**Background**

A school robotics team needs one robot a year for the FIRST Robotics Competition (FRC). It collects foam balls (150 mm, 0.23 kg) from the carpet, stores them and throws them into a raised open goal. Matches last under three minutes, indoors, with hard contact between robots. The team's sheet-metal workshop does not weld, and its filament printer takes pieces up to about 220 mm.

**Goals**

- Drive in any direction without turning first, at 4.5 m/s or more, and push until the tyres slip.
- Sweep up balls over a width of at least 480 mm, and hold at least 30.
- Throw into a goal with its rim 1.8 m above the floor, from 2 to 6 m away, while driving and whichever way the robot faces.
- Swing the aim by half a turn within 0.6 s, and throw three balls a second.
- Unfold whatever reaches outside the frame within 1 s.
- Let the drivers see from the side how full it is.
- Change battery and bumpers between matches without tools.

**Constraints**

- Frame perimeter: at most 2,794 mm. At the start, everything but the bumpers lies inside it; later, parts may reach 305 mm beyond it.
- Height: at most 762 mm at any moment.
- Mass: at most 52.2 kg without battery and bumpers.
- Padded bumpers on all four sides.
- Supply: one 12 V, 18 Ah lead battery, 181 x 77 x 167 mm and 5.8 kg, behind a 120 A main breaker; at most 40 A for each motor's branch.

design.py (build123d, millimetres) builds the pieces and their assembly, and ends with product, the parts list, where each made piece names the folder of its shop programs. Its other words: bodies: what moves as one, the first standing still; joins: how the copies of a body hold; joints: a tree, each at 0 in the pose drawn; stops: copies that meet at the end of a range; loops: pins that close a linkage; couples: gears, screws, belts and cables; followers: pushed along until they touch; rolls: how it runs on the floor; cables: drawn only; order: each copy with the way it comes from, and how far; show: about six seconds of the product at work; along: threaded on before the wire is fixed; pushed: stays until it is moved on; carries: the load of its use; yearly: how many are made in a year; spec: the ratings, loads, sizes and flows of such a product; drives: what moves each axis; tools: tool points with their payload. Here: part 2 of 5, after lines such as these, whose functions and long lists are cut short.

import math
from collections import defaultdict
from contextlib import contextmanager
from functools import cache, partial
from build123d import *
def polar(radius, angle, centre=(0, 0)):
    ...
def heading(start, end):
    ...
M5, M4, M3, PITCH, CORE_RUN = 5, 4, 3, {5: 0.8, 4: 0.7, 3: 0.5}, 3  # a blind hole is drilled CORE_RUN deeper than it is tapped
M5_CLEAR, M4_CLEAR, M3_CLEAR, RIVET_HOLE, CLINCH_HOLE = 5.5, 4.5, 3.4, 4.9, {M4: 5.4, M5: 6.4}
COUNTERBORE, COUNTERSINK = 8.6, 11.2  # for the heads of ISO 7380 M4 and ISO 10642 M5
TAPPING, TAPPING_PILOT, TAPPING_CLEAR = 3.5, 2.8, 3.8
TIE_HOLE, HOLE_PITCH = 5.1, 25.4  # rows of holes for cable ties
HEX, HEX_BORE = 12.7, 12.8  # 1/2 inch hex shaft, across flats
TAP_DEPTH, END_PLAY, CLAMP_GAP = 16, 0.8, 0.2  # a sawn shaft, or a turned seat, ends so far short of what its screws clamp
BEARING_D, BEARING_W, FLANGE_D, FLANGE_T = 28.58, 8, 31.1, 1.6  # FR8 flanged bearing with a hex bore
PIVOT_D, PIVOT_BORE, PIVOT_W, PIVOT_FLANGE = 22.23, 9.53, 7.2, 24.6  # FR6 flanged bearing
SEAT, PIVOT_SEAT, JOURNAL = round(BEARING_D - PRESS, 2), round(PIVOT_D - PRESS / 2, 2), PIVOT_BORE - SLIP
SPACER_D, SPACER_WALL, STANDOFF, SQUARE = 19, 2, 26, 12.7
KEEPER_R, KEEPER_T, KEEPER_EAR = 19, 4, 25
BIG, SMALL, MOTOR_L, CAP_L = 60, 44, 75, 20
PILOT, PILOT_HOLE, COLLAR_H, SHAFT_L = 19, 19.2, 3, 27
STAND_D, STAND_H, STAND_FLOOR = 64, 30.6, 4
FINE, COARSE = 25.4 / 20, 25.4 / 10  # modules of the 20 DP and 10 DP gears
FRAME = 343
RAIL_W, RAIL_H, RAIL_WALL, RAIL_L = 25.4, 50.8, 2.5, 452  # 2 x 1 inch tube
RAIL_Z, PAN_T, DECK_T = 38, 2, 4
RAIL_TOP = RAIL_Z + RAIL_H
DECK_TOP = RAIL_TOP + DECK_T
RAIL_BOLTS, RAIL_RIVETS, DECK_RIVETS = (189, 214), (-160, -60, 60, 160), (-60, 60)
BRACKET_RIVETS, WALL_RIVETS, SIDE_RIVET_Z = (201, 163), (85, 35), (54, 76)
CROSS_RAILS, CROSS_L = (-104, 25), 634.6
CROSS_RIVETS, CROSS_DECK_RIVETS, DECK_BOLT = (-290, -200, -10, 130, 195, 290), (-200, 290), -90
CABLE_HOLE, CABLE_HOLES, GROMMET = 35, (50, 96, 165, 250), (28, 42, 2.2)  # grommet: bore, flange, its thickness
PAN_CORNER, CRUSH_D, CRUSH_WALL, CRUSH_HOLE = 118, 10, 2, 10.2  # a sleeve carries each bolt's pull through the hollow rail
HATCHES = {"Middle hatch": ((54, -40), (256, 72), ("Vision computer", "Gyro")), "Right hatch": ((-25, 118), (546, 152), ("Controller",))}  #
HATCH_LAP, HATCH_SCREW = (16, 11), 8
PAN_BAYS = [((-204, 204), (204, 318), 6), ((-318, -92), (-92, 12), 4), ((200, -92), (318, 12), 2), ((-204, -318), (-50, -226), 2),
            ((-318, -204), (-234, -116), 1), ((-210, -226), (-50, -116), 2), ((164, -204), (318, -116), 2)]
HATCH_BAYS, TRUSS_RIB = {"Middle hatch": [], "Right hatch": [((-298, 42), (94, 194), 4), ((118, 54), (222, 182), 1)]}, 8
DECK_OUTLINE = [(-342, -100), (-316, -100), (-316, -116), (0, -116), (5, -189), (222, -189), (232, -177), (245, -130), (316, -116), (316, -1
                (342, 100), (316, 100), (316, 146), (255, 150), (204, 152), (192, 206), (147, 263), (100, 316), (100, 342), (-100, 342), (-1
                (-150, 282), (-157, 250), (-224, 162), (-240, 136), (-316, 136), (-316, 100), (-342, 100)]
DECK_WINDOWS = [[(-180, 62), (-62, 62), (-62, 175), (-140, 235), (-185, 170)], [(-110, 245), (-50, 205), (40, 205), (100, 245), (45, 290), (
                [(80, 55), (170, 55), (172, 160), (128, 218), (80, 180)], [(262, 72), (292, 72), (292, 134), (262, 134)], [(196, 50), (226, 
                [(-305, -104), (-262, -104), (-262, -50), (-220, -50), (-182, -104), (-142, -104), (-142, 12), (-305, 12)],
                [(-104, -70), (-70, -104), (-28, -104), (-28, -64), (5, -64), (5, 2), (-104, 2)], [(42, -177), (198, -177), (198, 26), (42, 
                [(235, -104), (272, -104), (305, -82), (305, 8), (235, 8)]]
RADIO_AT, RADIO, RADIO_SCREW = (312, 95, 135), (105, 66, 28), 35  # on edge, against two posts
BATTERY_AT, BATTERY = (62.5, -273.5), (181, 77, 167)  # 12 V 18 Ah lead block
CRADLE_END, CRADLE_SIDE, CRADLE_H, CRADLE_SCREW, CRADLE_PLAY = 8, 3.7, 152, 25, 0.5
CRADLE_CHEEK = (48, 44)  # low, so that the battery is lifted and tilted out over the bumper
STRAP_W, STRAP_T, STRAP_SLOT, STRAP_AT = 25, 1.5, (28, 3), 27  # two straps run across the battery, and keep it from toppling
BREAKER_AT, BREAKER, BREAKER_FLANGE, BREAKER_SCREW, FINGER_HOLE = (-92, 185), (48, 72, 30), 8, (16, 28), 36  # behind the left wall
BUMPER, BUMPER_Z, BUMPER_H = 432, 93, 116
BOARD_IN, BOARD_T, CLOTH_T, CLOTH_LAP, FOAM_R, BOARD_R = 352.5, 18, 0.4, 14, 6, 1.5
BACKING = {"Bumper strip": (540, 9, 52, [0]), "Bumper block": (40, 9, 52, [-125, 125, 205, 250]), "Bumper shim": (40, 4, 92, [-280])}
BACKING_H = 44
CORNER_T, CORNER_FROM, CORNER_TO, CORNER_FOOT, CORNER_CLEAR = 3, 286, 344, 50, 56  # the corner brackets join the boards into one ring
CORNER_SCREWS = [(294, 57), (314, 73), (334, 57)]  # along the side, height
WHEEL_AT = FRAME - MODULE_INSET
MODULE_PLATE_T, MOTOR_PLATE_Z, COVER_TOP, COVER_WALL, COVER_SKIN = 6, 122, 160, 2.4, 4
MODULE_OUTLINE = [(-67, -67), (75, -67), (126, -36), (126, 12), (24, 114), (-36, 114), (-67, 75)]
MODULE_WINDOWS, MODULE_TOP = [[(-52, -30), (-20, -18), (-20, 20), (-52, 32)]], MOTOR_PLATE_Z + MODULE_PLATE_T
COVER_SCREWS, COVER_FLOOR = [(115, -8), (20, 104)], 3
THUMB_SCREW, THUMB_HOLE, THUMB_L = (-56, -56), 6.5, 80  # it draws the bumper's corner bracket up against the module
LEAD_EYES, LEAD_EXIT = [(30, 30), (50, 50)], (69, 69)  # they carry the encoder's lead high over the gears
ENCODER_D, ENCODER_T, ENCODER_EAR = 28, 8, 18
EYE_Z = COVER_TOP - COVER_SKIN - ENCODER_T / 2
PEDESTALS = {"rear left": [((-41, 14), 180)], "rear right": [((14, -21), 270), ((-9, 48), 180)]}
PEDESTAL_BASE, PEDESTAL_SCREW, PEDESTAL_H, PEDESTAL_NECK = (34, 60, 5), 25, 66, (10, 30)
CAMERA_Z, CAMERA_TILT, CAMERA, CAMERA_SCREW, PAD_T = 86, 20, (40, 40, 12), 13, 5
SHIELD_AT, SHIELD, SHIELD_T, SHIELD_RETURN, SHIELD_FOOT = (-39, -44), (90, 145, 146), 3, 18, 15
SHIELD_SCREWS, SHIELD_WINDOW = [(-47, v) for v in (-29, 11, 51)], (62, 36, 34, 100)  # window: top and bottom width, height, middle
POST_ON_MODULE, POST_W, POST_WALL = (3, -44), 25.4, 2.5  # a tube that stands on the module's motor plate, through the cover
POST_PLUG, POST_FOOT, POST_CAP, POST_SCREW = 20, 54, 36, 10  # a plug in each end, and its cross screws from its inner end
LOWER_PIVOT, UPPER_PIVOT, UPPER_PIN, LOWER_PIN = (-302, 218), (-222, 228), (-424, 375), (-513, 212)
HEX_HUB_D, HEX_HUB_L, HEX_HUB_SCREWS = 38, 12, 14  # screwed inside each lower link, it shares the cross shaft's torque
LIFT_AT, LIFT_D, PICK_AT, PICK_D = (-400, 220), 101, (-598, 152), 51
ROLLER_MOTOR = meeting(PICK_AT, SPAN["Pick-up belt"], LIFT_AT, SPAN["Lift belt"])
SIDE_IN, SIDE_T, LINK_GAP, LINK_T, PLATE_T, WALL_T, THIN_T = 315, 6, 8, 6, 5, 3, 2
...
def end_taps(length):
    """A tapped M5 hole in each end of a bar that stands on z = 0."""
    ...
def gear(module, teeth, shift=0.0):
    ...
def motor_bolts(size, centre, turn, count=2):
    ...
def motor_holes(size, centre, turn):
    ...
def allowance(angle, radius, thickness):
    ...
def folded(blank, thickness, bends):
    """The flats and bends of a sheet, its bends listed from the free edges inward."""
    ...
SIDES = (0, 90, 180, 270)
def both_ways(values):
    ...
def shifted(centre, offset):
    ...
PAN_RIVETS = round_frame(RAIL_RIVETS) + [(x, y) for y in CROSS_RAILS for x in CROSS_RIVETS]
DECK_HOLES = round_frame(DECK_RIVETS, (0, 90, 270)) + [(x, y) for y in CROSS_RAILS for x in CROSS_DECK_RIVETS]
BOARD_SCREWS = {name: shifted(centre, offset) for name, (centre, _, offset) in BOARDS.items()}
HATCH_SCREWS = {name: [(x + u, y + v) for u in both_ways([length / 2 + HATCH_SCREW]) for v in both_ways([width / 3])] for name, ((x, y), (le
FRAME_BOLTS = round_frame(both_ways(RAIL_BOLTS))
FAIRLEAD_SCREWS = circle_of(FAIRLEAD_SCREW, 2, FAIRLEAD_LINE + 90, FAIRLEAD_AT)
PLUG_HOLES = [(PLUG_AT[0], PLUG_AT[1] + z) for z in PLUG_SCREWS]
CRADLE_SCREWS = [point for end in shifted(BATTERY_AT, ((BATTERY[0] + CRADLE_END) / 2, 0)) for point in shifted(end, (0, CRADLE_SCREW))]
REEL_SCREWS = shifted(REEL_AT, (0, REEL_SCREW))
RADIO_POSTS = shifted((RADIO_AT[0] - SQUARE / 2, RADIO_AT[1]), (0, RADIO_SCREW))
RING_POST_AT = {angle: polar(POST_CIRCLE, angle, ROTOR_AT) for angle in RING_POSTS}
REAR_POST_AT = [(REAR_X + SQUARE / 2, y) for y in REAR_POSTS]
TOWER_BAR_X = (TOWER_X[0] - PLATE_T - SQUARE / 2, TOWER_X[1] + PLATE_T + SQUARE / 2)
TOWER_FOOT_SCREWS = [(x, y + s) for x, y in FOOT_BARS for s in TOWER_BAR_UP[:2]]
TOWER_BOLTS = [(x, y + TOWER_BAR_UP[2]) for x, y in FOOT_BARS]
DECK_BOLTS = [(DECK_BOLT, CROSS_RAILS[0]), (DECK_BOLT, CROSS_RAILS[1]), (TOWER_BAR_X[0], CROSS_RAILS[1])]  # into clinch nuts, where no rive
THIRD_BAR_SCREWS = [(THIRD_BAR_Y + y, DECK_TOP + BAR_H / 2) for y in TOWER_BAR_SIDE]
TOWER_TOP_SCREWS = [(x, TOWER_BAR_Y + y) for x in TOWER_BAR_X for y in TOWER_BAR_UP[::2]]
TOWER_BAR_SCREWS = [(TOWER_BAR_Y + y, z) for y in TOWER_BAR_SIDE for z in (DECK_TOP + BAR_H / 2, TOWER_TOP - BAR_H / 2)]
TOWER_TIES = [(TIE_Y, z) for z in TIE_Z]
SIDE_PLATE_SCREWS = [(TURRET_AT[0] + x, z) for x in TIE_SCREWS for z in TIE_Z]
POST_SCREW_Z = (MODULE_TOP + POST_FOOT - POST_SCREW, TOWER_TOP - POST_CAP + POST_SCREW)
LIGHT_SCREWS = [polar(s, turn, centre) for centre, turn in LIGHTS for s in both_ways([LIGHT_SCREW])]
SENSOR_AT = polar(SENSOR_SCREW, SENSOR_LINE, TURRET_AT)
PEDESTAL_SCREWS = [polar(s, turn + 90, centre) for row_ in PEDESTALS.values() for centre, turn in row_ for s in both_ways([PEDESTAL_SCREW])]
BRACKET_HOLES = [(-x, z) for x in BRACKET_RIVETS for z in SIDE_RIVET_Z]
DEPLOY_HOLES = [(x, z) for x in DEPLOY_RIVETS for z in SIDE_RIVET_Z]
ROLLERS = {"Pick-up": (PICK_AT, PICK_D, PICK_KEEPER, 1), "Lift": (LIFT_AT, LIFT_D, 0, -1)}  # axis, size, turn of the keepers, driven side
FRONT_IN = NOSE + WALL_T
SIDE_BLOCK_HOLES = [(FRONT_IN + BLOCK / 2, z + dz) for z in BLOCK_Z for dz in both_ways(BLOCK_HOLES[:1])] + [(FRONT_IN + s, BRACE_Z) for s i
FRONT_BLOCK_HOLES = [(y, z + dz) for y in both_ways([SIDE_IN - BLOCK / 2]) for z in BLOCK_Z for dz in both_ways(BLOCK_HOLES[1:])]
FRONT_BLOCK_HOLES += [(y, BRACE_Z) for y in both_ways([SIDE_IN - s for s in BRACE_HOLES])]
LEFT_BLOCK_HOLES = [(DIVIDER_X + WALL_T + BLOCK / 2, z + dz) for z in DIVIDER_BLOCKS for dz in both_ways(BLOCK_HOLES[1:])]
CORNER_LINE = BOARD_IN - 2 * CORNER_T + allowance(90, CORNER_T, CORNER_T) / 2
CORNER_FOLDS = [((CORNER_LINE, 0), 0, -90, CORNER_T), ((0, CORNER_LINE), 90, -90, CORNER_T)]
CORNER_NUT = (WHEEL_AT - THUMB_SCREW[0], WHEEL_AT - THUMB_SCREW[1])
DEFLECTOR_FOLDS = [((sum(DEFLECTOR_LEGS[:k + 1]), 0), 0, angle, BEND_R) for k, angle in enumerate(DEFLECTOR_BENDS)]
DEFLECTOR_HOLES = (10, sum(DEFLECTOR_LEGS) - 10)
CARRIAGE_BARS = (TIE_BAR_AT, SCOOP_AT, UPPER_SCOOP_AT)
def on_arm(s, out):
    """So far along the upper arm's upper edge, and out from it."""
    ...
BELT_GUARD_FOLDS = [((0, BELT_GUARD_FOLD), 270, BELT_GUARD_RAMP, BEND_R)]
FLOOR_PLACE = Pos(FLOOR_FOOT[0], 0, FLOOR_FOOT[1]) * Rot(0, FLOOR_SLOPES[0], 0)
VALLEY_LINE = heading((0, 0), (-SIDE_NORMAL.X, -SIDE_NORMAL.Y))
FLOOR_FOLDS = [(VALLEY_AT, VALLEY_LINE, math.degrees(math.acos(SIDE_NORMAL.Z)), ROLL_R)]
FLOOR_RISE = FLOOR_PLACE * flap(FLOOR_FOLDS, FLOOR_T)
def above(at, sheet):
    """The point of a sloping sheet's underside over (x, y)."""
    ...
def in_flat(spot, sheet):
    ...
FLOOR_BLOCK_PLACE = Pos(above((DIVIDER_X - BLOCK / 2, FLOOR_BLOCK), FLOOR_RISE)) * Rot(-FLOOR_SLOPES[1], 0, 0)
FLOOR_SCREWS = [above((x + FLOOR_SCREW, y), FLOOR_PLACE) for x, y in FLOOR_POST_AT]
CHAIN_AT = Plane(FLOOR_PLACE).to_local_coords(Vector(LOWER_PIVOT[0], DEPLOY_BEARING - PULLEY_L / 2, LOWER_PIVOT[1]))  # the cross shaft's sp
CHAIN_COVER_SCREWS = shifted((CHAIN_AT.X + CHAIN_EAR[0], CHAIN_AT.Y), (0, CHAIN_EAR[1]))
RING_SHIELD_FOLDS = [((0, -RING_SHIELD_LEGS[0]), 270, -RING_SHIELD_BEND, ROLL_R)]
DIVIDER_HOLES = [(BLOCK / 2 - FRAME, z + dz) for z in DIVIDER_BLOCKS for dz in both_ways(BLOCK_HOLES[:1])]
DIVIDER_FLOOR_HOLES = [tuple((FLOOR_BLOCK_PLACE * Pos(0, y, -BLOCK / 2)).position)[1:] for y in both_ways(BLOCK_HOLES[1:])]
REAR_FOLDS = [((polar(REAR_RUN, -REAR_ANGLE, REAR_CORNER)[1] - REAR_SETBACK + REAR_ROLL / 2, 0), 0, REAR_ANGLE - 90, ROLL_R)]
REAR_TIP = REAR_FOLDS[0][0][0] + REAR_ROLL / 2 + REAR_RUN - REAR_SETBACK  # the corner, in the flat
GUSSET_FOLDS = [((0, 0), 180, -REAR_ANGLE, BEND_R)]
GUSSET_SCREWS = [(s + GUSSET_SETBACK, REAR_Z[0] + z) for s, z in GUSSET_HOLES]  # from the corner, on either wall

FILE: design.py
# ======== Frame and bumpers

def make_rail():
    with BuildPart() as rail:
        with BuildSketch(Plane.YZ):
            Rectangle(RAIL_W, RAIL_H)
            Rectangle(RAIL_W - 2 * RAIL_WALL, RAIL_H - 2 * RAIL_WALL, mode=Mode.SUBTRACT)
        extrude(amount=RAIL_L / 2, both=True)
        for size, z in ((CRUSH_HOLE, RAIL_H / 2), (M5_CLEAR, -RAIL_H / 2)):
            cross_holes(size, (0, 0, 1), [(x, 0, z) for x in both_ways(RAIL_BOLTS)], 10)
        cross_holes(RIVET_HOLE, (0, 0, 1), [(x, 0, 0) for x in RAIL_RIVETS])
        cross_holes(RIVET_HOLE, (0, 1, 0), [(x, RAIL_W / 2, z - RAIL_Z - RAIL_H / 2) for x in both_ways(BRACKET_RIVETS + WALL_RIVETS) for z in SIDE_RIVET_Z], 10)
    return rail.part


def make_cross_rail():
    with BuildPart() as rail:
        with BuildSketch(Plane.YZ):
            Rectangle(RAIL_W, RAIL_H)
            Rectangle(RAIL_W - 2 * RAIL_WALL, RAIL_H - 2 * RAIL_WALL, mode=Mode.SUBTRACT)
        extrude(amount=CROSS_L / 2, both=True)
        for size, z in ((CRUSH_HOLE, RAIL_H / 2), (M5_CLEAR, -RAIL_H / 2)):
            cross_holes(size, (0, 0, 1), [(x, 0, z) for x in (DECK_BOLT, *TOWER_BAR_X)], 10)
        cross_holes(RIVET_HOLE, (0, 0, 1), [(x, 0, 0) for x in CROSS_RIVETS])
        cross_holes(RIVET_HOLE, (0, 1, 0), [(x, -RAIL_W / 2, z - RAIL_Z - RAIL_H / 2) for x, z in DEPLOY_HOLES], 10)
        cross_holes(CABLE_HOLE, (0, 1, 0), [(x, 0, 0) for x in CABLE_HOLES])
    return rail.part


def make_belly_pan():
    notch = FRAME - PAN_CORNER
    corner = [(FRAME, notch, 3), (FRAME - RAIL_W, notch, 3), (WHEEL_AT + 24, notch - 12), (notch - 12, notch - 12), (notch - 12, WHEEL_AT + 24), (notch, FRAME - RAIL_W, 3), (notch, FRAME, 3)]
    with BuildPart() as pan:
        with BuildSketch():
            add(rounded([(*polar(y, side + 90, polar(x, side)), *r) for side in SIDES for x, y, *r in corner], 20))
            holes(RIVET_HOLE, PAN_RIVETS)
            holes(M5_CLEAR, FRAME_BOLTS + TOWER_BOLTS + DECK_BOLTS)
            holes(M4_CLEAR, BOARD_SCREWS["Power hub"] + REEL_SCREWS)
            holes(TAPPING_CLEAR, CRADLE_SCREWS)
            for name, (centre, opening, _) in HATCHES.items():
                holes(CLINCH_HOLE[M4], HATCH_SCREWS[name])
                with Locations(centre):
                    RectangleRounded(*opening, 6, mode=Mode.SUBTRACT)
            with Locations(BATTERY_AT), GridLocations(2 * STRAP_AT, BATTERY[1] + STRAP_SLOT[1], 2, 2):
                RectangleRounded(*STRAP_SLOT, 1, mode=Mode.SUBTRACT)
            truss(PAN_BAYS)
        extrude(amount=PAN_T)
    return pan.part


def hatch(name):
    """Drops out of the belly with its boards; the right one also opens the way to the indexer's belt."""
    centre, (length, width), boards = HATCHES[name]
    with BuildPart() as plate:
        with BuildSketch():
            with Locations(centre):
                RectangleRounded(length + 2 * HATCH_LAP[0], width + 2 * HATCH_LAP[1], 8)
            holes(M4_CLEAR, HATCH_SCREWS[name] + [screw for board in boards for screw in BOARD_SCREWS[board]])
            truss(HATCH_BAYS[name])
        extrude(amount=PAN_T)
    return plate.part


def make_middle_hatch():
    return hatch("Middle hatch")


def make_right_hatch():
    return hatch("Right hatch")


def make_crush_sleeve():
    with BuildPart() as sleeve:
        with BuildSketch():
            Circle(CRUSH_D / 2)
            Circle(CRUSH_D / 2 - CRUSH_WALL, mode=Mode.SUBTRACT)
        extrude(amount=RAIL_H - RAIL_WALL - CLAMP_GAP)
    return sleeve.part


def make_deck():
    with BuildPart() as deck:
        with BuildSketch():
            add(rounded(DECK_OUTLINE, 6))
            windows(DECK_WINDOWS, 10)
            holes(SEAT, [ROTOR_AT])
            motor_holes(SMALL, INDEXER_MOTOR, INDEXER_LINE + 90)
            holes(RIVET_HOLE, DECK_HOLES)
            holes(M5_CLEAR, [*RING_POST_AT.values(), *REAR_POST_AT, *INDEXER_POSTS, *RADIO_POSTS, *TOWER_FOOT_SCREWS, *TOWER_BOLTS, *FLOOR_POST_AT])
            holes(CLINCH_HOLE[M5], DECK_BOLTS)
        extrude(amount=DECK_T)
    return deck.part


def mitre():
    """Cuts both ends of a bumper's piece along the robot's diagonals."""
    for side in (-1, 1):
        split(bisect_by=Plane((0, 0, 0), z_dir=(side, 1, 0)), keep=Keep.TOP)


def make_bumper_board():
    with BuildPart() as board:
        with BuildSketch(Plane.YZ):
            with Locations((BOARD_IN + BOARD_T / 2, 0)):
                RectangleRounded(BOARD_T, BUMPER_H - 2 * CLOTH_T, BOARD_R)
        extrude(amount=BUMPER, both=True)
        mitre()
        cross_holes(TAPPING_PILOT, (0, 1, 0), [(x, BOARD_IN, z - BUMPER_Z) for s, z in CORNER_SCREWS for x in (-s, s)], 28)
    return board.part


def make_bumper_foam():
    inner, outer = BOARD_IN + BOARD_T, BUMPER - CLOTH_T
    with BuildPart() as foam:
        with BuildSketch(Plane.YZ):
            with Locations(((inner + outer) / 2, 0)):
                RectangleRounded(outer - inner, BUMPER_H - 2 * CLOTH_T, FOAM_R)
        extrude(amount=BUMPER, both=True)
        mitre()
    return foam.part


def make_bumper_cloth():
    """Wraps round foam and board, and laps onto the board's back."""
    with BuildPart() as cloth:
        with BuildSketch(Plane.YZ):
            for grow, mode in ((CLOTH_T, Mode.ADD), (0, Mode.SUBTRACT)):
                back, front, top = BOARD_IN - grow, BUMPER - CLOTH_T + grow, BUMPER_H / 2 - CLOTH_T + grow
                add(rounded([(back, -top, BOARD_R + grow), (front, -top), (front, top), (back, top, BOARD_R + grow)], FOAM_R + grow), mode=mode)
            with Locations((BOARD_IN, 0)):
                Rectangle(BOARD_T, BUMPER_H - 2 * CLOTH_LAP, mode=Mode.SUBTRACT)
        extrude(amount=BUMPER, both=True)
        mitre()
    return cloth.part


def backing(name):
    length, thickness, _, _ = BACKING[name]
    with BuildPart() as pad:
        Box(length, thickness, BACKING_H, align=(Align.CENTER, Align.MAX, Align.MIN))
    return pad.part


def make_bumper_strip():
    return backing("Bumper strip")


def make_bumper_block():
    return backing("Bumper block")


def make_bumper_shim():
    return backing("Bumper shim")


def bumper_bracket_blank():
    """In the coordinates of the rear right corner, clear of the wheel; both flanges turn down."""
    def flat(z):
        return CORNER_LINE + allowance(90, CORNER_T, CORNER_T) / 2 + RAIL_TOP - 2 * CORNER_T - z

    edge = flat(CORNER_FOOT)
    with BuildSketch() as blank:
        add(rounded([(CORNER_FROM, CORNER_FROM), (edge, CORNER_FROM), (edge, CORNER_TO), (CORNER_TO, CORNER_TO, 1), (CORNER_TO, edge), (CORNER_FROM, edge)], 3))
        holes(2 * CORNER_CLEAR, [(WHEEL_AT, WHEEL_AT)])
        holes(CLINCH_HOLE[M5], [CORNER_NUT])
        holes(M4_CLEAR, [at for s, z in CORNER_SCREWS for at in ((s, flat(z)), (flat(z), s))])
    return blank.sketch


def make_bumper_bracket():
    with BuildPart() as bracket:
        add(folded(bumper_bracket_blank(), CORNER_T, CORNER_FOLDS))
    return bracket.part


def make_battery_cradle():
    """Its end wall lies at +x of the battery's end."""
    width, (reach, low) = BATTERY[1] + 1, CRADLE_CHEEK
    with BuildPart() as cradle:
        with BuildSketch():
            with Locations(((CRADLE_END - reach) / 2, 0)):
                RectangleRounded(CRADLE_END + reach, width + 2 * CRADLE_SIDE, 1.5)
            with Locations((CRADLE_PLAY, 0)):
                Rectangle(2 * reach, width, align=(Align.MAX, Align.CENTER), mode=Mode.SUBTRACT)
        extrude(amount=CRADLE_H)
        with Locations((CRADLE_PLAY, 0, low)):
            Box(2 * reach, 2 * width, CRADLE_H, align=(Align.MAX, Align.CENTER, Align.MIN), mode=Mode.SUBTRACT)
        bore(TAPPING_PILOT, 0, 13, shifted((CRADLE_END / 2, 0), (0, CRADLE_SCREW)))
    return cradle.part


# ======== On the swerve modules

def make_module_cover():
    height = COVER_TOP - MODULE_TOP
    with BuildPart() as cover:
        outline = rounded(MODULE_OUTLINE, 10)
        extrude(outline, height, dir=(0, 0, 1))
        layer(Face(outline.outer_wire().offset_2d(-COVER_WALL)), 0, height - COVER_SKIN, Mode.SUBTRACT)
        disc(13, 0, height, COVER_SCREWS)
        disc(19, 0, height, [THUMB_SCREW])
        disc(10, height - COVER_SKIN - ENCODER_T, height, LEAD_EYES)
        bore(COUNTERBORE, COVER_FLOOR, height, COVER_SCREWS)
        bore(M4_CLEAR, 0, height, COVER_SCREWS)
        bore(THUMB_HOLE, 0, height, [THUMB_SCREW])
        bore(M4_CLEAR, height - COVER_SKIN, height, [*PEDESTAL_SCREWS, *SHIELD_SCREWS, *circle_of(ENCODER_EAR, 2)])
        with Locations((*POST_ON_MODULE, height)):
            Box(POST_W + 1, POST_W + 1, 2 * COVER_SKIN, mode=Mode.SUBTRACT)
        for size, points in ((4, LEAD_EYES), (7, [LEAD_EXIT])):
            cross_holes(size, (1, 1, 0), [(*at, EYE_Z - MODULE_TOP) for at in points], 12)
    return cover.part


CAMERA_PLACE = Plane((-PAD_T, 0, CAMERA_Z), x_dir=(0, 1, 0), z_dir=(math.cos(math.radians(CAMERA_TILT)), 0, math.sin(math.radians(CAMERA_TILT))))


def make_camera_pedestal():
    """Looks along +x."""
    with BuildPart() as pedestal:
        with BuildSketch():
            RectangleRounded(*PEDESTAL_BASE[:2], 3)
            holes(M4_CLEAR, circle_of(PEDESTAL_SCREW, 2, 90))
        extrude(amount=PEDESTAL_BASE[2])
        for z, size in ((PEDESTAL_BASE[2], (PEDESTAL_BASE[0] - 2, CAMERA[0])), (PEDESTAL_H / 2, (22, CAMERA[0] - 3)), (PEDESTAL_H, PEDESTAL_NECK)):
            with BuildSketch(Plane.XY.offset(z)):
                RectangleRounded(*size, 2)
        loft()
        with BuildSketch(CAMERA_PLACE):
            add(rounded([(-14, -26), (14, -26), (20, -14), (20, 20), (-20, 20), (-20, -14)], 3))
            holes(M4_CLEAR, circle_of(CAMERA_SCREW, 2))
        extrude(amount=-PAD_T)
    return pedestal.part


def make_camera_shield():
    """An angle with a window for each camera."""
    (side, back, height), (top, bottom, tall, middle) = SHIELD, SHIELD_WINDOW
    window = rounded([(-bottom / 2, middle - tall / 2), (bottom / 2, middle - tall / 2), (top / 2, middle + tall / 4), (top / 2, middle + tall / 2), (-top / 2, middle + tall / 2), (-top / 2, middle + tall / 4)], 2)
    (side_camera, _), (back_camera, _) = PEDESTALS["rear right"]
    with BuildPart() as shield:
        with BuildSketch():
            add(rounded([(0, 0, 4), (side, 0), (side, SHIELD_T), (SHIELD_T, SHIELD_T), (SHIELD_T, back - SHIELD_T), (SHIELD_RETURN, back - SHIELD_T), (SHIELD_RETURN, back), (0, back, 4)], 1))
        extrude(amount=height)
        with BuildSketch():
            add(rounded([(-SHIELD_FOOT, 4), (1, 4), (1, 108), (-SHIELD_FOOT, 108)], 1))
            holes(M4_CLEAR, [(u - SHIELD_AT[0], v - SHIELD_AT[1]) for u, v in SHIELD_SCREWS])
        extrude(amount=PEDESTAL_BASE[2])
        extrude(Plane((0, back_camera[1] - SHIELD_AT[1], 0), (0, 1, 0), (1, 0, 0)) * window, SHIELD_T, mode=Mode.SUBTRACT)
        extrude(Plane((side_camera[0] - SHIELD_AT[0], SHIELD_T, 0), (1, 0, 0), (0, -1, 0)) * window, SHIELD_T, mode=Mode.SUBTRACT)
        cross_holes(30, (0, 1, 0), [(SHIELD_RETURN + 2, back, middle)], 4 * SHIELD_T)
    return shield.part


# ======== Shafts, spacers, posts and bars

def hex_bar(length):
    with BuildPart() as bar:
        with BuildSketch():
            hexagon(HEX, Mode.ADD)
        extrude(amount=length)
        end_taps(length)
    return bar.part


def spacer(length):
    with BuildPart() as tube:
        with BuildSketch():
            Circle(SPACER_D / 2)
            Circle(SPACER_D / 2 - SPACER_WALL, mode=Mode.SUBTRACT)
        extrude(amount=length)
    return tube.part


def square_post(length, side_holes):
    """Tapped M5 in its ends, and M4 across it along x."""
    with BuildPart() as post:
        Box(SQUARE, SQUARE, length, align=BOTTOM)
        end_taps(length)
        cross_holes(M4, (1, 0, 0), [(0, 0, z) for z in side_holes])
    return post.part


def corner_bar(length, upright, upright_d, sideways, sideways_d):
    with BuildPart() as bar:
        Box(length, SQUARE, BAR_H)
        cross_holes(upright_d, (0, 0, 1), [(x, 0, 0) for x in upright])
        cross_holes(sideways_d, (0, 1, 0), [(x, 0, 0) for x in sideways])
    return bar.part


def make_cheek_spacer():
    return spacer(SPACERS["Cheek spacer"])


def make_flywheel_spacer():
    return spacer(SPACERS["Flywheel spacer"])


def make_hood_roller_spacer():
    return spacer(SPACERS["Hood roller spacer"])


def make_pinion_spacer():
    return spacer(SPACERS["Pinion spacer"])


def make_hood_pulley_spacer():
    return spacer(SPACERS["Hood pulley spacer"])


def make_pulley_spacer():
    return spacer(SPACERS["Pulley spacer"])


def make_wheel_spacer():
    return spacer(SPACERS["Wheel spacer"])


def make_feeder_spacer():
    return spacer(SPACERS["Feeder spacer"])


def make_kicker_spacer():
    return spacer(SPACERS["Kicker spacer"])


def make_rotor_spacer():
    return spacer(SPACERS["Rotor spacer"])


def make_paddle_spacer():
    return spacer(SPACERS["Paddle spacer"])


def make_link_spacer():
    return spacer(SPACERS["Link spacer"])


def make_left_cross_spacer():
    return spacer(SPACERS["Left cross spacer"])


def make_right_cross_spacer():
    return spacer(SPACERS["Right cross spacer"])


def make_cross_shaft():
    return hex_bar(SHAFTS["Cross shaft"] - END_PLAY)


def make_roller_shaft():
    return hex_bar(SHAFTS["Roller shaft"] - END_PLAY)


def make_indexer_shaft():
    return hex_bar(SHAFTS["Indexer shaft"] - END_PLAY)


def make_feeder_shaft():
    return hex_bar(SHAFTS["Feeder shaft"] - END_PLAY)


def make_turret_shaft():
    return hex_bar(SHAFTS["Turret shaft"] - END_PLAY)


def make_flywheel_shaft():
    return hex_bar(SHAFTS["Flywheel shaft"] - END_PLAY)


def make_hood_pinion_shaft():
    return hex_bar(SHAFTS["Hood pinion shaft"] - END_PLAY)


def make_hood_roller_shaft():
    return hex_bar(SHAFTS["Hood roller shaft"] - END_PLAY)


def make_standoff():
    return hex_bar(STANDOFF)


def make_ring_post():
    return square_post(RING_Z - DECK_TOP, [WALL_SCREW_Z - DECK_TOP])


def make_floor_post():
    """Its top is mitred to the floor's slope."""
    top = Pos(0, 0, above(FLOOR_POST_AT[0], FLOOR_PLACE).Z - DECK_TOP) * Rot(0, FLOOR_SLOPES[0], 0)
    with BuildPart() as post:
        Box(SQUARE, SQUARE, top.position.Z + SQUARE, align=BOTTOM)
        split(bisect_by=Plane(top), keep=Keep.BOTTOM)
        blind_tap(M5, TAP_DEPTH, Location())
        blind_tap(M4, 10, top * Pos(FLOOR_SCREW / math.cos(math.radians(FLOOR_SLOPES[0])), 0, 0) * Rot(180, 0, 0))
    return post.part


def make_rear_post():
    return square_post(TOWER_TOP - DECK_TOP, [z - DECK_TOP for z in REAR_SCREW_Z + SADDLE_SCREW_Z])


def make_radio_post():
    return square_post(RADIO_AT[2] + RADIO[1] / 2 - DECK_TOP, [RADIO_AT[2] - DECK_TOP])


def make_tower_tie():
    return square_post(TOWER_GAP, [TOWER_GAP / 2 + s for s in TIE_SCREWS])


def make_corner_post():
    length = TOWER_TOP - MODULE_TOP
    with BuildPart() as post:
        with BuildSketch():
            Rectangle(POST_W, POST_W)
            Rectangle(POST_W - 2 * POST_WALL, POST_W - 2 * POST_WALL, mode=Mode.SUBTRACT)
        extrude(amount=length)
        cross_holes(M4_CLEAR, (0, 1, 0), [(0, 0, z - MODULE_TOP) for z in POST_SCREW_Z])
        cross_holes(TIE_HOLE, (1, 0, 0), [(0, 0, z) for _, z in row((0, POST_FOOT + 10), (0, length - POST_CAP - 5))[::2]])
    return post.part


def make_post_cap():
    with BuildPart() as cap:
        Box(POST_PLUG, POST_PLUG, POST_CAP, align=BOTTOM)
        blind_tap(M5, TAP_DEPTH, Pos(0, 0, POST_CAP) * Rot(180, 0, 0))
        cross_holes(M4, (1, 0, 0), [(0, 0, POST_SCREW)])
    return cap.part


def make_post_foot():
    with BuildPart() as foot:
        Box(POST_PLUG, POST_PLUG, POST_FOOT, align=BOTTOM)
        bore(M5_CLEAR, 0, POST_FOOT)
        cross_holes(M4, (1, 0, 0), [(0, 0, POST_FOOT - POST_SCREW)])
    return foot.part


def make_tower_bar():
    return corner_bar(TOWER_BAR, TOWER_BAR_UP, M5, TOWER_BAR_SIDE, M5)


def make_cheek_bar():
    return corner_bar(CHEEK_BAR, CHEEK_BAR_UP, M5_CLEAR, CHEEK_BAR_SIDE, M4)


def round_bar(diameter, length):
    with BuildPart() as bar:
        disc(diameter, 0, length)
        end_taps(length)
    return bar.part


def make_hood_tie():
    return round_bar(SQUARE, 2 * HOOD_IN)


def make_scoop_bar():
    return round_bar(SCOOP_D, 2 * SIDE_IN)


def make_upper_scoop_bar():
    return round_bar(SQUARE, 2 * SIDE_IN)


def make_impact_bar():
    with BuildPart() as bar:
        with BuildSketch():
            hexagon(HEX, Mode.ADD)
        extrude(amount=2 * SIDE_IN)
        end_taps(2 * SIDE_IN)
        cross_holes(M4, (0, 1, 0), [(0, 0, SIDE_IN + y) for y in DEFLECTOR_SCREWS])
    return bar.part


def keeper(ears, clear):
    """Holds a bearing's flange on its plate."""
    with BuildPart() as cap:
        with BuildSketch():
            tip = (KEEPER_EAR, 0, 6)
            add(contour([tip, (0, 0, KEEPER_R)] if ears == 1 else [tip, (0, 0, KEEPER_R), (-KEEPER_EAR, 0, 6), (0, 0, KEEPER_R)]))
            holes(KEEPER_EAR, [(0, 0)])
            holes(clear, circle_of(KEEPER_EAR, ears))
        extrude(amount=KEEPER_T)
        bore(FLANGE_D + 0.6, 0, FLANGE_T)
    return cap.part


def make_teardrop_keeper():
    return keeper(1, M4_CLEAR)


def make_roller_keeper():
    return keeper(2, M3_CLEAR)


def make_motor_stand():
    """Carries a motor clear of its plate; the belt leaves along +x."""
    with BuildPart() as stand:
        with BuildSketch():
            Circle(STAND_D / 2)
            holes(PILOT_HOLE + 0.3, [(0, 0)])
            holes(M5_CLEAR, motor_bolts(BIG, (0, 0), 0, 3))
        extrude(amount=STAND_H)
        layer(contour([(0, 0, 19), (STAND_D, 0, 23)]), STAND_FLOOR, STAND_H, Mode.SUBTRACT)
    return stand.part


# ======== Intake

def make_intake_bracket():
    with BuildPart() as bracket:
        with BuildSketch():
            add(contour(BRACKET_OUTLINE))
            windows(BRACKET_WINDOWS, 2.5)
            holes(SEAT, [LOWER_PIVOT])
            holes(TIE_HOLE, circle_of(*BRACKET_RING, 15, LOWER_PIVOT))
            holes(M5_CLEAR, [UPPER_PIVOT])
            holes(RIVET_HOLE, BRACKET_HOLES)
        extrude(amount=PLATE_T)
    return bracket.part


def make_upper_arm():
    with BuildPart() as arm:
        with BuildSketch():
            add(contour(ARM_OUTLINE))
            windows([ARM_WINDOW], 9)
            holes(PIVOT_SEAT, [UPPER_PIN, UPPER_PIVOT])
            holes(ARM_TIE_HOLE, [on_arm(s, -ARM_TIE_IN) for s in ARM_TIES])
        extrude(amount=LINK_T)
    return arm.part


LINK_TURN = heading(LOWER_PIVOT, DEPLOY_MOTOR) + 180


def make_lower_link():
    with BuildPart() as link:
        with BuildSketch():
            add(contour(LINK_OUTLINE))
            holes(PIVOT_SEAT, [LOWER_PIN])
            holes(M4_CLEAR, circle_of(HEX_HUB_SCREWS, 4, LINK_TURN + 45, LOWER_PIVOT))
            with Locations(Location(LOWER_PIVOT, LINK_TURN)):
                hexagon()
        extrude(amount=LINK_T)
    return link.part


def make_link_hub():
    with BuildPart() as hub:
        with BuildSketch():
            Circle(HEX_HUB_D / 2)
            hexagon()
            holes(M4, circle_of(HEX_HUB_SCREWS, 4, 45))
        extrude(amount=HEX_HUB_L)
    return hub.part


def make_pivot_pin():
    with BuildPart() as pin:
        disc(PIN_SHOULDER_D, 0, PIN_SHOULDER)
        disc(JOURNAL, PIN_SHOULDER, PIN_SHOULDER + PIVOT_W - CLAMP_GAP)
        chamfer(pin.edges().group_by(Axis.Z)[-1], 0.4)
        bore(M5_CLEAR, 0, PIN_SHOULDER + PIVOT_W)
    return pin.part


def make_deploy_plate():
    """Carries the deploy gear motor and the cross shaft's middle bearing."""
    with BuildPart() as plate:
        with BuildSketch():
            add(contour([(DEPLOY_RIVETS[0], SIDE_RIVET_Z[0], 10), (DEPLOY_RIVETS[1], SIDE_RIVET_Z[0], 10), (*DEPLOY_MOTOR, 28), (*LOWER_PIVOT, 23)]))
            holes(SEAT, [LOWER_PIVOT])
            motor_holes(SMALL, DEPLOY_MOTOR, DEPLOY_LINE + 90)
            holes(RIVET_HOLE, DEPLOY_HOLES)
        extrude(amount=PLATE_T)
    return plate.part


def make_intake_side():
    with BuildPart() as side:
        with BuildSketch():
            add(contour([(NOSE + 6, CARRIAGE_TOP - 6, 6), (NOSE + 6, FRONT_WALL_Z - 30, 6), (*PICK_AT, NOSE_R), (*SCOOP_AT, SCOOP_LOBE), (*UPPER_SCOOP_AT, UPPER_SCOOP_LOBE),
                         (*BUMPER_NOTCH[:2], -BUMPER_NOTCH[2]), (*LIFT_AT, CARRIAGE_BACK - LIFT_AT[0]), (CARRIAGE_BACK - 6, CARRIAGE_TOP - 6, 6)]))
            holes(SEAT, [PICK_AT, LIFT_AT])
            holes(M5_CLEAR, [UPPER_PIN, LOWER_PIN, *CARRIAGE_BARS, *BELT_GUARD_POSTS])
            holes(12, [ROLLER_MOTOR])
            holes(CABLE_HOLE, [LOOM_AT])
            for axis, _, turn, _ in ROLLERS.values():
                holes(M3, circle_of(KEEPER_EAR, 2, turn, axis))
                holes(M5_CLEAR, motor_bolts(BIG, ROLLER_MOTOR, heading(ROLLER_MOTOR, axis), 3))
            holes(TAPPING_CLEAR, SIDE_BLOCK_HOLES)
            holes(TIE_HOLE, row((FRONT_IN + 70, BRACE_Z), (CARRIAGE_BACK - 8, BRACE_Z)) + row((NOSE + 12, 345), (NOSE + 12, 450)) + row((NOSE + 50, 432), (LOOM_AT[0] - CABLE_HOLE, 432)))
        extrude(amount=SIDE_T)
    return side.part

def make_front_wall():
    with BuildPart() as wall:
        with BuildSketch():
            add(rounded([(-SIDE_IN, FRONT_WALL_Z - 4), (SIDE_IN, FRONT_WALL_Z - 4), (SIDE_IN, CARRIAGE_TOP), (-SIDE_IN, CARRIAGE_TOP)], 2))
            holes(TAPPING_CLEAR, FRONT_BLOCK_HOLES)
            holes(M4_CLEAR, [(y, DEFLECTOR_TOP - DEFLECTOR_HOLES[0]) for y in DEFLECTOR_SCREWS])
            holes(TIE_HOLE, row((70 - SIDE_IN, BRACE_Z), (SIDE_IN - 70, BRACE_Z)))
        extrude(amount=WALL_T)
    return wall.part


def deflector_blank():
    with BuildSketch() as blank:
        RectangleRounded(sum(DEFLECTOR_LEGS), DEFLECTOR_W, 6, align=(Align.MIN, Align.CENTER))
        holes(M4_CLEAR, [(s, y) for s in DEFLECTOR_HOLES for y in DEFLECTOR_SCREWS])
    return blank.sketch


def make_deflector():
    """Turns the balls over the lift roller, and is the moving hopper's floor."""
    with BuildPart() as deflector:
        add(folded(deflector_blank(), THIN_T, DEFLECTOR_FOLDS[::-1]))
    return deflector.part


def belt_guard_blank():
    with BuildSketch() as blank:
        add(rounded(BELT_GUARD_OUTLINE, 5))
        holes(M5_CLEAR, BELT_GUARD_POSTS)
        holes(SPANNER_HOLE, [LOWER_PIN])
    return blank.sketch


def make_belt_guard():
    """Keeps the balls off the lift belt; its ramp eases them away from the left side before the lift roller grips them."""
    with BuildPart() as guard:
        add(folded(belt_guard_blank(), THIN_T, BELT_GUARD_FOLDS))
    return guard.part


def make_corner_block():
    with BuildPart() as block:
        with BuildSketch():
            RectangleRounded(BLOCK, BLOCK, 1.5)
        extrude(amount=BLOCK_L / 2, both=True)
        for way, z in zip(((1, 0, 0), (0, 1, 0)), BLOCK_HOLES):
            cross_holes(TAPPING_PILOT, way, [(0, 0, z), (0, 0, -z)])
    return block.part


def make_corner_brace():
    with BuildPart() as brace:
        with BuildSketch():
            add(rounded([(0, 0), (BRACE_LEG, 0), (BRACE_LEG, BLOCK), (BLOCK, BLOCK, 8), (BLOCK, BRACE_LEG), (0, BRACE_LEG)], 1.5))
        extrude(amount=BRACE_H / 2, both=True)
        cross_holes(TAPPING_PILOT, (0, 1, 0), [(s, 0, 0) for s in BRACE_HOLES], 2 * BLOCK)
        cross_holes(TAPPING_PILOT, (1, 0, 0), [(0, s, 0) for s in BRACE_HOLES], 2 * BLOCK)
    return brace.part


def roller_tube(size):
    with BuildPart() as tube:
        with BuildSketch():
            Circle(size / 2 - SLEEVE_T)
            Circle(size / 2 - SLEEVE_T - TUBE_WALL[size], mode=Mode.SUBTRACT)
        extrude(amount=TUBE_L / 2, both=True)
        cross_holes(TAPPING_CLEAR, (0, 1, 0), [(0, 0, z) for z in both_ways([TUBE_L / 2 - PLUG_SCREW])], size)
    return tube.part


def roller_sleeve(size):
    with BuildPart() as sleeve:
        with BuildSketch():
            Circle(size / 2)
            Circle(size / 2 - SLEEVE_WALL, mode=Mode.SUBTRACT)
        extrude(amount=SLEEVE_L / 2, both=True)
    return sleeve.part


def roller_plug(size):
    tube = size - 2 * SLEEVE_T
    with BuildPart() as plug:
        disc(tube, 0, PLUG_FLANGE)
        disc(tube - 2 * TUBE_WALL[size] - round(size / 200, 1), PLUG_FLANGE, PLUG_L)
        chamfer(plug.edges().group_by(Axis.Z)[-1], 1)
        with BuildSketch():
            hexagon(HEX + 0.3, Mode.ADD)
            if size > 80:
                with PolarLocations(0.28 * size, 6):
                    Circle(0.11 * size)
        extrude(amount=PLUG_L, mode=Mode.SUBTRACT)
        cross_holes(TAPPING_PILOT, (0, 1, 0), [(0, y, PLUG_FLANGE + PLUG_SCREW) for y in both_ways([tube / 2])], 29)
    return plug.part


def make_pick_up_tube():
    return roller_tube(PICK_D)


def make_lift_tube():
    return roller_tube(LIFT_D)


def make_pick_up_sleeve():
    return roller_sleeve(PICK_D)


def make_lift_sleeve():
    return roller_sleeve(LIFT_D)


def make_pick_up_plug():
    return roller_plug(PICK_D)


def make_pick_up_bush():
    with BuildPart() as bush:
        disc(PICK_D - 2 * (SLEEVE_T + TUBE_WALL[PICK_D]) - BUSH_PLAY, -PLUG_L / 2, PLUG_L / 2)
        bore(BUSH_BORE, -PLUG_L / 2, PLUG_L / 2)
        chamfer(bush.edges().filter_by(GeomType.CIRCLE), 1)
    return bush.part


def make_lift_plug():
    return roller_plug(LIFT_D)


# ======== Hopper

def wall_rivets(end):
    return [(x, z) for x in both_ways(WALL_RIVETS) if x < end for z in SIDE_RIVET_Z]


def hopper_wall(end, back, openings, lowest_tie):
    with BuildPart() as wall:
        with BuildSketch():
            add(rounded([*WALL_NOTCH, *back, (end, WALL_TOP), (WALL_FRONT, WALL_TOP)], 4))
            holes(RIVET_HOLE, wall_rivets(end))
            for size, points in openings.items():
                holes(size, points)
            holes(TIE_HOLE, row((WALL_FRONT + 6, WALL_TOP - 8), (end - 6, WALL_TOP - 8)))
            holes(TIE_HOLE, row((WALL_FRONT + 8, 280), (WALL_FRONT + 8, WALL_TOP - 28)) + row((end - 8, lowest_tie), (end - 8, WALL_TOP - 28)))
        extrude(amount=WALL_T)
    return wall.part


def make_left_wall():
    return hopper_wall(LEFT_WALL_END, [(LEFT_WALL_END, WALL_FOOT[1])], {TAPPING_CLEAR: LEFT_BLOCK_HOLES, M5_CLEAR: shifted(BREAKER_AT, BREAKER_SCREW), FINGER_HOLE: [BREAKER_AT]}, 270)


def make_right_wall():
    back = [WALL_FOOT[:2], WALL_FOOT[::2], (RIGHT_WALL_END, WALL_FOOT[2])]
    return hopper_wall(RIGHT_WALL_END, back, {M4_CLEAR: [(REAR_CORNER[0] - s, z) for s, z in GUSSET_SCREWS]}, 290)


def make_divider():
    (low, high), (step, foot, shoulder) = DIVIDER_Z, DIVIDER_STEP
    with BuildPart() as divider:
        with BuildSketch():
            add(rounded([(-FRAME, foot), (step - 14, foot), (step, low, 10), (DIVIDER_END, low), (DIVIDER_END, high, 20), (step, high), (step, shoulder, 6), (-FRAME, shoulder)], 3))
            holes(M3_CLEAR, PLUG_HOLES)
            holes(TAPPING_CLEAR, DIVIDER_HOLES + DIVIDER_FLOOR_HOLES)
        extrude(amount=WALL_T)
    return divider.part


def hopper_floor_blank():
    back, radius = DIVIDER_X - 0.3, RING_R[0]
    left, right = (math.degrees(math.acos((x - ROTOR_AT[0]) / radius)) for x in (back, FLOOR_FOOT[0]))

    def flat(*points):
        return [in_flat(*max(((above(at, sheet), sheet) for sheet in (FLOOR_PLACE, FLOOR_RISE)), key=lambda pair: pair[0].Z)) for at in points]

    valley_end = polar((VALLEY_AT[1] + FLOOR_HALF) / math.cos(math.radians(VALLEY_LINE)), VALLEY_LINE - 90, VALLEY_AT)  # the edge crosses the bend squarely
    with BuildSketch() as blank:
        add(loop([flat((FLOOR_FRONT, -FLOOR_HALF)), *([polar(s, VALLEY_LINE, valley_end)] for s in both_ways([FLOOR_T / 2])),
                  flat((back, -FLOOR_HALF)), flat(*arc(ROTOR_AT, radius, 360 - left, 234)), flat(*arc(ROTOR_AT, radius, 234, right)),
                  flat((FLOOR_FOOT[0], FLOOR_HALF)), flat((FLOOR_FRONT, FLOOR_HALF))]))
        with Locations((CHAIN_AT.X + CHAIN_ROOM[-1][0] - CHAIN_SLOT[0] / 2, CHAIN_AT.Y)):
            RectangleRounded(*CHAIN_SLOT, 4, mode=Mode.SUBTRACT)
        holes(M4_CLEAR, [in_flat(spot, FLOOR_PLACE) for spot in FLOOR_SCREWS] + CHAIN_COVER_SCREWS)
        holes(TAPPING_CLEAR, [in_flat((FLOOR_BLOCK_PLACE * Pos(0, y, 0)).position, FLOOR_RISE) for y in both_ways(BLOCK_HOLES[:1])])
    return blank.sketch


def make_hopper_floor():
    with BuildPart() as floor:
        add(folded(hopper_floor_blank(), FLOOR_T, FLOOR_FOLDS))
    return floor.part


def make_chain_cover():
    """Stands on z = 0, over the sprocket's axis."""
    section = Plane((0, 0, CHAIN_AT.Z - FLOOR_T), (0, 0, 1), (-1, 0, 0))
    with BuildPart() as cover:
        with BuildSketch(), Locations((CHAIN_EAR[0], 0)):
            SlotCenterToCenter(2 * CHAIN_EAR[1], 12, 90)
            holes(M4_CLEAR, circle_of(CHAIN_EAR[1], 2, 90))
        extrude(amount=CHAIN_EAR_T)
        for gable, mode in ((CHAIN_GABLE, Mode.ADD), (CHAIN_ROOM, Mode.SUBTRACT)):
            half = [(0, gable[0][1]), *gable]
            revolve(section * loop([[at] for at in half + [(r, -y) for r, y in half[-2::-1]]]), Axis(section.origin, (0, 1, 0)), mode=mode)
        split(bisect_by=Plane.XY)
    return cover.part


def ring_shield_blank():
    left, right = RING_SHIELD_Y
    with BuildSketch() as blank:
        add(rounded([(left, -sum(RING_SHIELD_LEGS)), (right, -sum(RING_SHIELD_LEGS)), (right, 0), (left, 0)], 4))
        holes(M4_CLEAR, [(y, REAR_SCREW_Z[1] - RING_SHIELD_TOP) for y in REAR_POSTS])
    return blank.sketch


def make_ring_shield():
    with BuildPart() as shield:
        add(folded(ring_shield_blank(), FLOOR_T, RING_SHIELD_FOLDS))
    return shield.part


def rear_wall_blank():
    tall, tip = REAR_FOLDS[0][0][0] + 12, REAR_TIP - 6
    with BuildSketch() as blank:
        add(rounded([(REAR_END, REAR_Z[0]), (tip, REAR_Z[0]), (tip, WALL_TOP), (tall, WALL_TOP), (tall, REAR_Z[1]), (REAR_END, REAR_Z[1])], 4))
        holes(M4_CLEAR, [(y, z) for y in REAR_POSTS for z in REAR_SCREW_Z])
        holes(M4_CLEAR, [(REAR_TIP - s, z) for s, z in GUSSET_SCREWS + [(LAMP_ALONG, z) for z in LAMP_SCREW_Z]])
        holes(TIE_HOLE, row((tall + 6, WALL_TOP - 8), (tip - 6, WALL_TOP - 8)) + row((tip - 8, 290), (tip - 8, WALL_TOP - 28)))
    return blank.sketch


def make_rear_wall():
    with BuildPart() as wall:
        add(folded(rear_wall_blank(), THIN_T, REAR_FOLDS))
    return wall.part


def wall_gusset_blank():
    wing, height = GUSSET
    with BuildSketch() as blank:
        add(rounded([(-wing, 0), (wing, 0), (wing, 8), (8, height), (-8, height), (-wing, 8)], 3))
        holes(M4_CLEAR, [(side * s, z) for s, z in GUSSET_HOLES for side in (-1, 1)])
    return blank.sketch


def make_wall_gusset():
    with BuildPart() as gusset:
        add(folded(wall_gusset_blank(), THIN_T, GUSSET_FOLDS))
    return gusset.part


def make_lamp_bracket():
    """Its back lies on z = 0, the top of its shelf on y = 0."""
    width, drop, thick = LAMP_BRACKET
    with BuildPart() as bracket:
        with BuildSketch():
            add(rounded([(-width / 2, -drop, 8), (width / 2, -drop, 8), (width / 2, 0), (-width / 2, 0)], 0))
            holes(M4_CLEAR, [(0, z - LAMP_Z) for z in LAMP_SCREW_Z])
        extrude(amount=thick)
        with BuildSketch(Plane.XZ):
            add(contour([(-width / 2, 0, 0), (width / 2, 0, 0), (0, LAMP_OUT, width / 2)]))
            holes(LAMP_HOLE, [(0, LAMP_OUT)])
        extrude(amount=thick)
        with BuildSketch(Plane.YZ.offset(-width / 2), Plane.YZ.offset(width / 2 - 3)):
            Polygon((-drop + 10, thick), (-thick, thick), (-thick, LAMP_OUT - 4), align=None)
        extrude(amount=3)
    return bracket.part


# ======== Indexer

def make_indexer_plate():
    with BuildPart() as plate:
        with BuildSketch():
            add(contour([(*INDEXER_POSTS[0], 10), (*INDEXER_POSTS[1], 10), (*ROTOR_AT, 30), (*INDEXER_POSTS[2], 10)]))
            holes(SEAT, [ROTOR_AT])
            holes(M5_CLEAR, INDEXER_POSTS)
        extrude(amount=PLATE_T)
    return plate.part


def make_rotor_disc():
    with BuildPart() as rotor:
        with BuildSketch():
            Circle(ROTOR_R)
            holes(SPACER_D - 2 * SPACER_WALL, [(0, 0)])
            holes(TAPPING_CLEAR, circle_of(CONE_SCREWS, CONE_RIBS))
            with PolarLocations(0, ROTOR_WINDOWS):
                windows([ROTOR_WINDOW], 4)
        extrude(amount=WALL_T)
    return rotor.part


def make_rotor_cone():
    with BuildPart() as cone:
        Cone(CONE_R, CONE_TOP_R, CONE_H, align=BOTTOM)
        disc(2 * CONE_R, 0, CONE_RIM)
        with BuildSketch(*[Plane.XZ.rotated((0, 0, 360 * k / CONE_RIBS)) for k in range(CONE_RIBS)]):
            Polygon((10, 0), (CONE_R + 5, 0), (CONE_R + 5, CONE_RIM), (CONE_TOP_R + 5, CONE_H - CONE_RIM), (10, CONE_H - CONE_RIM), align=None)
        extrude(amount=2, both=True)
        with BuildSketch():
            hexagon(HEX + 0.3, Mode.ADD)
        extrude(amount=CONE_H, mode=Mode.SUBTRACT)
        bore(TAPPING_PILOT, 0, 12, circle_of(CONE_SCREWS, CONE_RIBS))
    return cone.part


def make_paddle():
    with BuildPart() as paddle:
        with BuildSketch():
            add(contour([(PADDLE_R - 8, 0, 8), (0, 0, 16), (8 - PADDLE_R, 0, 8), (0, 0, 16)]))
            hexagon(HEX)
        extrude(amount=PADDLE_T)
    return paddle.part


def make_indexer_ring():
    with BuildPart() as ring:
        with BuildSketch():
            add(sector(ROTOR_AT, *RING_R, *RING_ARC))
            holes(M5_CLEAR, RING_POST_AT.values())
        extrude(amount=WALL_T)
    return ring.part


def make_indexer_wall():
    with BuildPart() as wall:
        extrude(sector((0, 0), RING_R[0] - THIN_T, RING_R[0], *WALL_ARC), RING_Z - DECK_TOP, dir=(0, 0, 1))
        for angle in WALL_POSTS:
            cross_holes(M4_CLEAR, (*polar(1, angle), 0), [(*polar(RING_R[0], angle), WALL_SCREW_Z - DECK_TOP)], 10)
    return wall.part


# ======== Feeder tower and turret

def tower_plate(right_edge, more_windows, tapped_holes, bolt_holes):
    with BuildPart() as plate:
        with BuildSketch():
            add(rounded(TOWER_BACK + right_edge, 3))
            windows(TOWER_WINDOWS + more_windows, 4)
            holes(SEAT, [FEEDER_AT, KICKER_AT])
            holes(M5_CLEAR, TOWER_BAR_SCREWS + TOWER_TIES + bolt_holes)
            holes(TAPPING_CLEAR, RAMP_SCREWS)
            if tapped_holes:
                holes(M4, tapped_holes)
        extrude(amount=PLATE_T)
    return plate.part


def make_tower_front():
    """Reaches over the indexer as a fence that turns the balls into the tower."""
    return tower_plate(FENCE, [FENCE_WINDOW], [], [])


def make_tower_rear():
    return tower_plate([(TOWER_RIGHT, DECK_TOP), (TOWER_RIGHT, TOWER_TOP)], [], BELT_COVER_LEGS, motor_bolts(BIG, FEEDER_MOTOR, FEEDER_LINE + 180, 3) + THIRD_BAR_SCREWS)


def make_tower_side():
    with BuildPart() as plate:
        with BuildSketch():
            left, right, low, high = TOWER_X[0] - PLATE_T, TOWER_X[1] + PLATE_T, TIE_Z[0] - 12, TIE_Z[1] + 10
            add(rounded([(left, low), (right, low), (right, high), (left, high)], 5))
            windows(SIDE_PLATE_WINDOWS)
            holes(M4_CLEAR, SIDE_PLATE_SCREWS)
        extrude(amount=WALL_T)
    return plate.part


def make_feeder_ramp():
    inner, outer = RAMP_R, RAMP_R + RAMP_T
    with BuildPart() as ramp:
        with BuildSketch():
            add(loop([arc(RAMP_AT, outer, 180, RAMP_FOOT), arc(RAMP_AT, inner, RAMP_FOOT, 180), [(RAMP_AT[0] - inner, RAMP_TOP)], [(RAMP_AT[0] - outer, RAMP_TOP)]]))
            with Locations(*RAMP_SCREWS):
                Circle(RAMP_BOSS)
        extrude(amount=TOWER_GAP)
        bore(TAPPING_PILOT, 0, 14, RAMP_SCREWS)
        bore(TAPPING_PILOT, TOWER_GAP - 14, TOWER_GAP, RAMP_SCREWS)
    return ramp.part


def make_belt_cover():
    with BuildPart() as cover:
        with BuildSketch(Plane.XY.offset(BELT_COVER_H)):
            add(contour([(*FEEDER_AT, 36), (*BELT_COVER_LEGS[1], 7), (*KICKER_AT, 22), (*BELT_COVER_LEGS[0], 7)]))
            holes(30, [FEEDER_AT])
            holes(22, [KICKER_AT])
        extrude(amount=WALL_T)
        disc(13, 0, BELT_COVER_H, BELT_COVER_LEGS)
        bore(COUNTERBORE, COVER_FLOOR, BELT_COVER_H + WALL_T, BELT_COVER_LEGS)
        bore(M4_CLEAR, 0, COVER_FLOOR, BELT_COVER_LEGS)
    return cover.part


def make_tower_top():
    with BuildPart() as top:
        with BuildSketch():
            add(rounded(TOP_OUTLINE, 10))
            holes(TURRET_BORE, [TURRET_AT])
            holes(M4, circle_of(HUB_SCREWS, 6, 0, TURRET_AT))
            holes(SEAT, [TURRET_PINION])
            holes(M5_CLEAR, [*GEARBOX_POSTS, *SENSOR_POSTS, *REAR_POST_AT, POST_AT])
            holes(M4_CLEAR, LIGHT_SCREWS)
            holes(TAPPING_CLEAR, FAIRLEAD_SCREWS)
            windows(TOP_WINDOWS, 4)
        extrude(amount=TOP_T)
        with Locations(*[(*at, TOP_T) for at in TOWER_TOP_SCREWS]):  # the ring gear runs over these
            CounterSinkHole(M5_CLEAR / 2, COUNTERSINK / 2, TOP_T, 90)
    return top.part


def make_gearbox_plate():
    with BuildPart() as plate:
        with BuildSketch():
            add(contour([(*GEARBOX_POSTS[1], 9), (*TURRET_MOTOR, 27), (*GEARBOX_POSTS[2], 9), (*GEARBOX_POSTS[0], 9), (*TURRET_PINION, 22)]))
            holes(SEAT, [TURRET_PINION])
            motor_holes(SMALL, TURRET_MOTOR, TURRET_LINE + 90)
            holes(M5_CLEAR, GEARBOX_POSTS)
        extrude(amount=PLATE_T)
    return plate.part


def make_sensor_plate():
    with BuildPart() as plate:
        with BuildSketch():
            add(contour([(*point, 9) for point in (*SENSOR_POSTS, SENSOR_AT)]))
            holes(M5_CLEAR, SENSOR_POSTS)
            holes(M4_CLEAR, [SENSOR_AT])
        extrude(amount=WALL_T)
    return plate.part


def make_turret_hub():
    """Carries the turret bearing's inner ring; the balls pass through it."""
    top = HUB_SHOULDER[1] + TURRET_BEARING[2] - CLAMP_GAP
    with BuildPart() as hub:
        disc(HUB_SHOULDER[0], 0, HUB_SHOULDER[1])
        disc(HUB_SEAT, HUB_SHOULDER[1], top)
        chamfer(hub.edges().group_by(Axis.Z)[-1], 0.5)
        bore(TURRET_BORE, 0, top)
        bore(M4_CLEAR, 0, top, circle_of(HUB_SCREWS, 6))
    return hub.part


def key_places(line, angle, play=0.0):
    """Cuts away the stop ring's key, so far to each side of a line."""
    with PolarLocations(STOP_KEY_R, 2, line - angle, 2 * angle, endpoint=True):
        Rectangle(STOP_KEY + 2 * STOP_PLAY, STOP_KEY + 2 * play, mode=Mode.SUBTRACT)


def make_inner_clamp():
    with BuildPart() as ring:
        with BuildSketch():
            add(sector((0, 0), TURRET_BORE / 2, LUG_R, LUG_LINE - LUG_HALF, LUG_LINE + LUG_HALF))
            key_places(LUG_LINE, LUG_HALF)
            Circle(HUB_SHOULDER[0] / 2)
            holes(TURRET_BORE - 2, [(0, 0)])
            holes(M4_CLEAR, circle_of(HUB_SCREWS, 6))
        extrude(amount=INNER_CLAMP_T)
    return ring.part


def make_outer_clamp():
    with BuildPart() as ring:
        with BuildSketch():
            Circle(OUTER_CLAMP[0] / 2)
            holes(LIP_D, [(0, 0)])
            holes(M5_CLEAR, RING_SCREWS)
            add(sector((0, 0), TURRET_BORE / 2, STOP_KEY_R + STOP_KEY / 2 + STOP_PLAY, NOTCH_LINE - KEY_TRAVEL, NOTCH_LINE + KEY_TRAVEL), mode=Mode.SUBTRACT)
            key_places(NOTCH_LINE, KEY_TRAVEL, STOP_PLAY)
        extrude(amount=OUTER_CLAMP[1])
        bore(STOP_RING_D + STOP_PLAY, OUTER_CLAMP[1] - STOP_RING_T - STOP_PLAY, OUTER_CLAMP[1])
    return ring.part


def make_stop_ring():
    with BuildPart() as ring:
        with BuildSketch():
            Circle(STOP_RING_D / 2)
            holes(LIP_D, [(0, 0)])
            with Locations((STOP_KEY_R, 0)):
                Rectangle(STOP_KEY, STOP_KEY)
        extrude(amount=STOP_RING_T)
    return ring.part


def make_loom_flange():
    """Its collar stands on the ring gear, round the bearing."""
    inside, drum, top, height = RING_SEAT / 2 + 0.3, OUTER_CLAMP[0] / 2, LOOM_FLANGE_GAP + LOOM_FLANGE_T, TURRET_BEARING[2] - RING_RECESS - CLAMP_GAP
    with BuildPart() as flange:
        disc(2 * drum, 0, height)
        disc(2 * LOOM_FLANGE_R, LOOM_FLANGE_GAP, top)
        bore(2 * inside, 0, height)
        bore(M5_CLEAR, 0, height, RING_SCREWS)
    return flange.part


def make_ring_gear():
    with BuildPart() as ring:
        with BuildSketch():
            add(gear(COARSE, TURRET_TEETH[1]))
            holes(LIP_D, [(0, 0)])
            holes(M5, RING_SCREWS)
        extrude(amount=RING_GEAR_T)
        bore(RING_SEAT, RING_GEAR_T - RING_RECESS, RING_GEAR_T)
    return ring.part
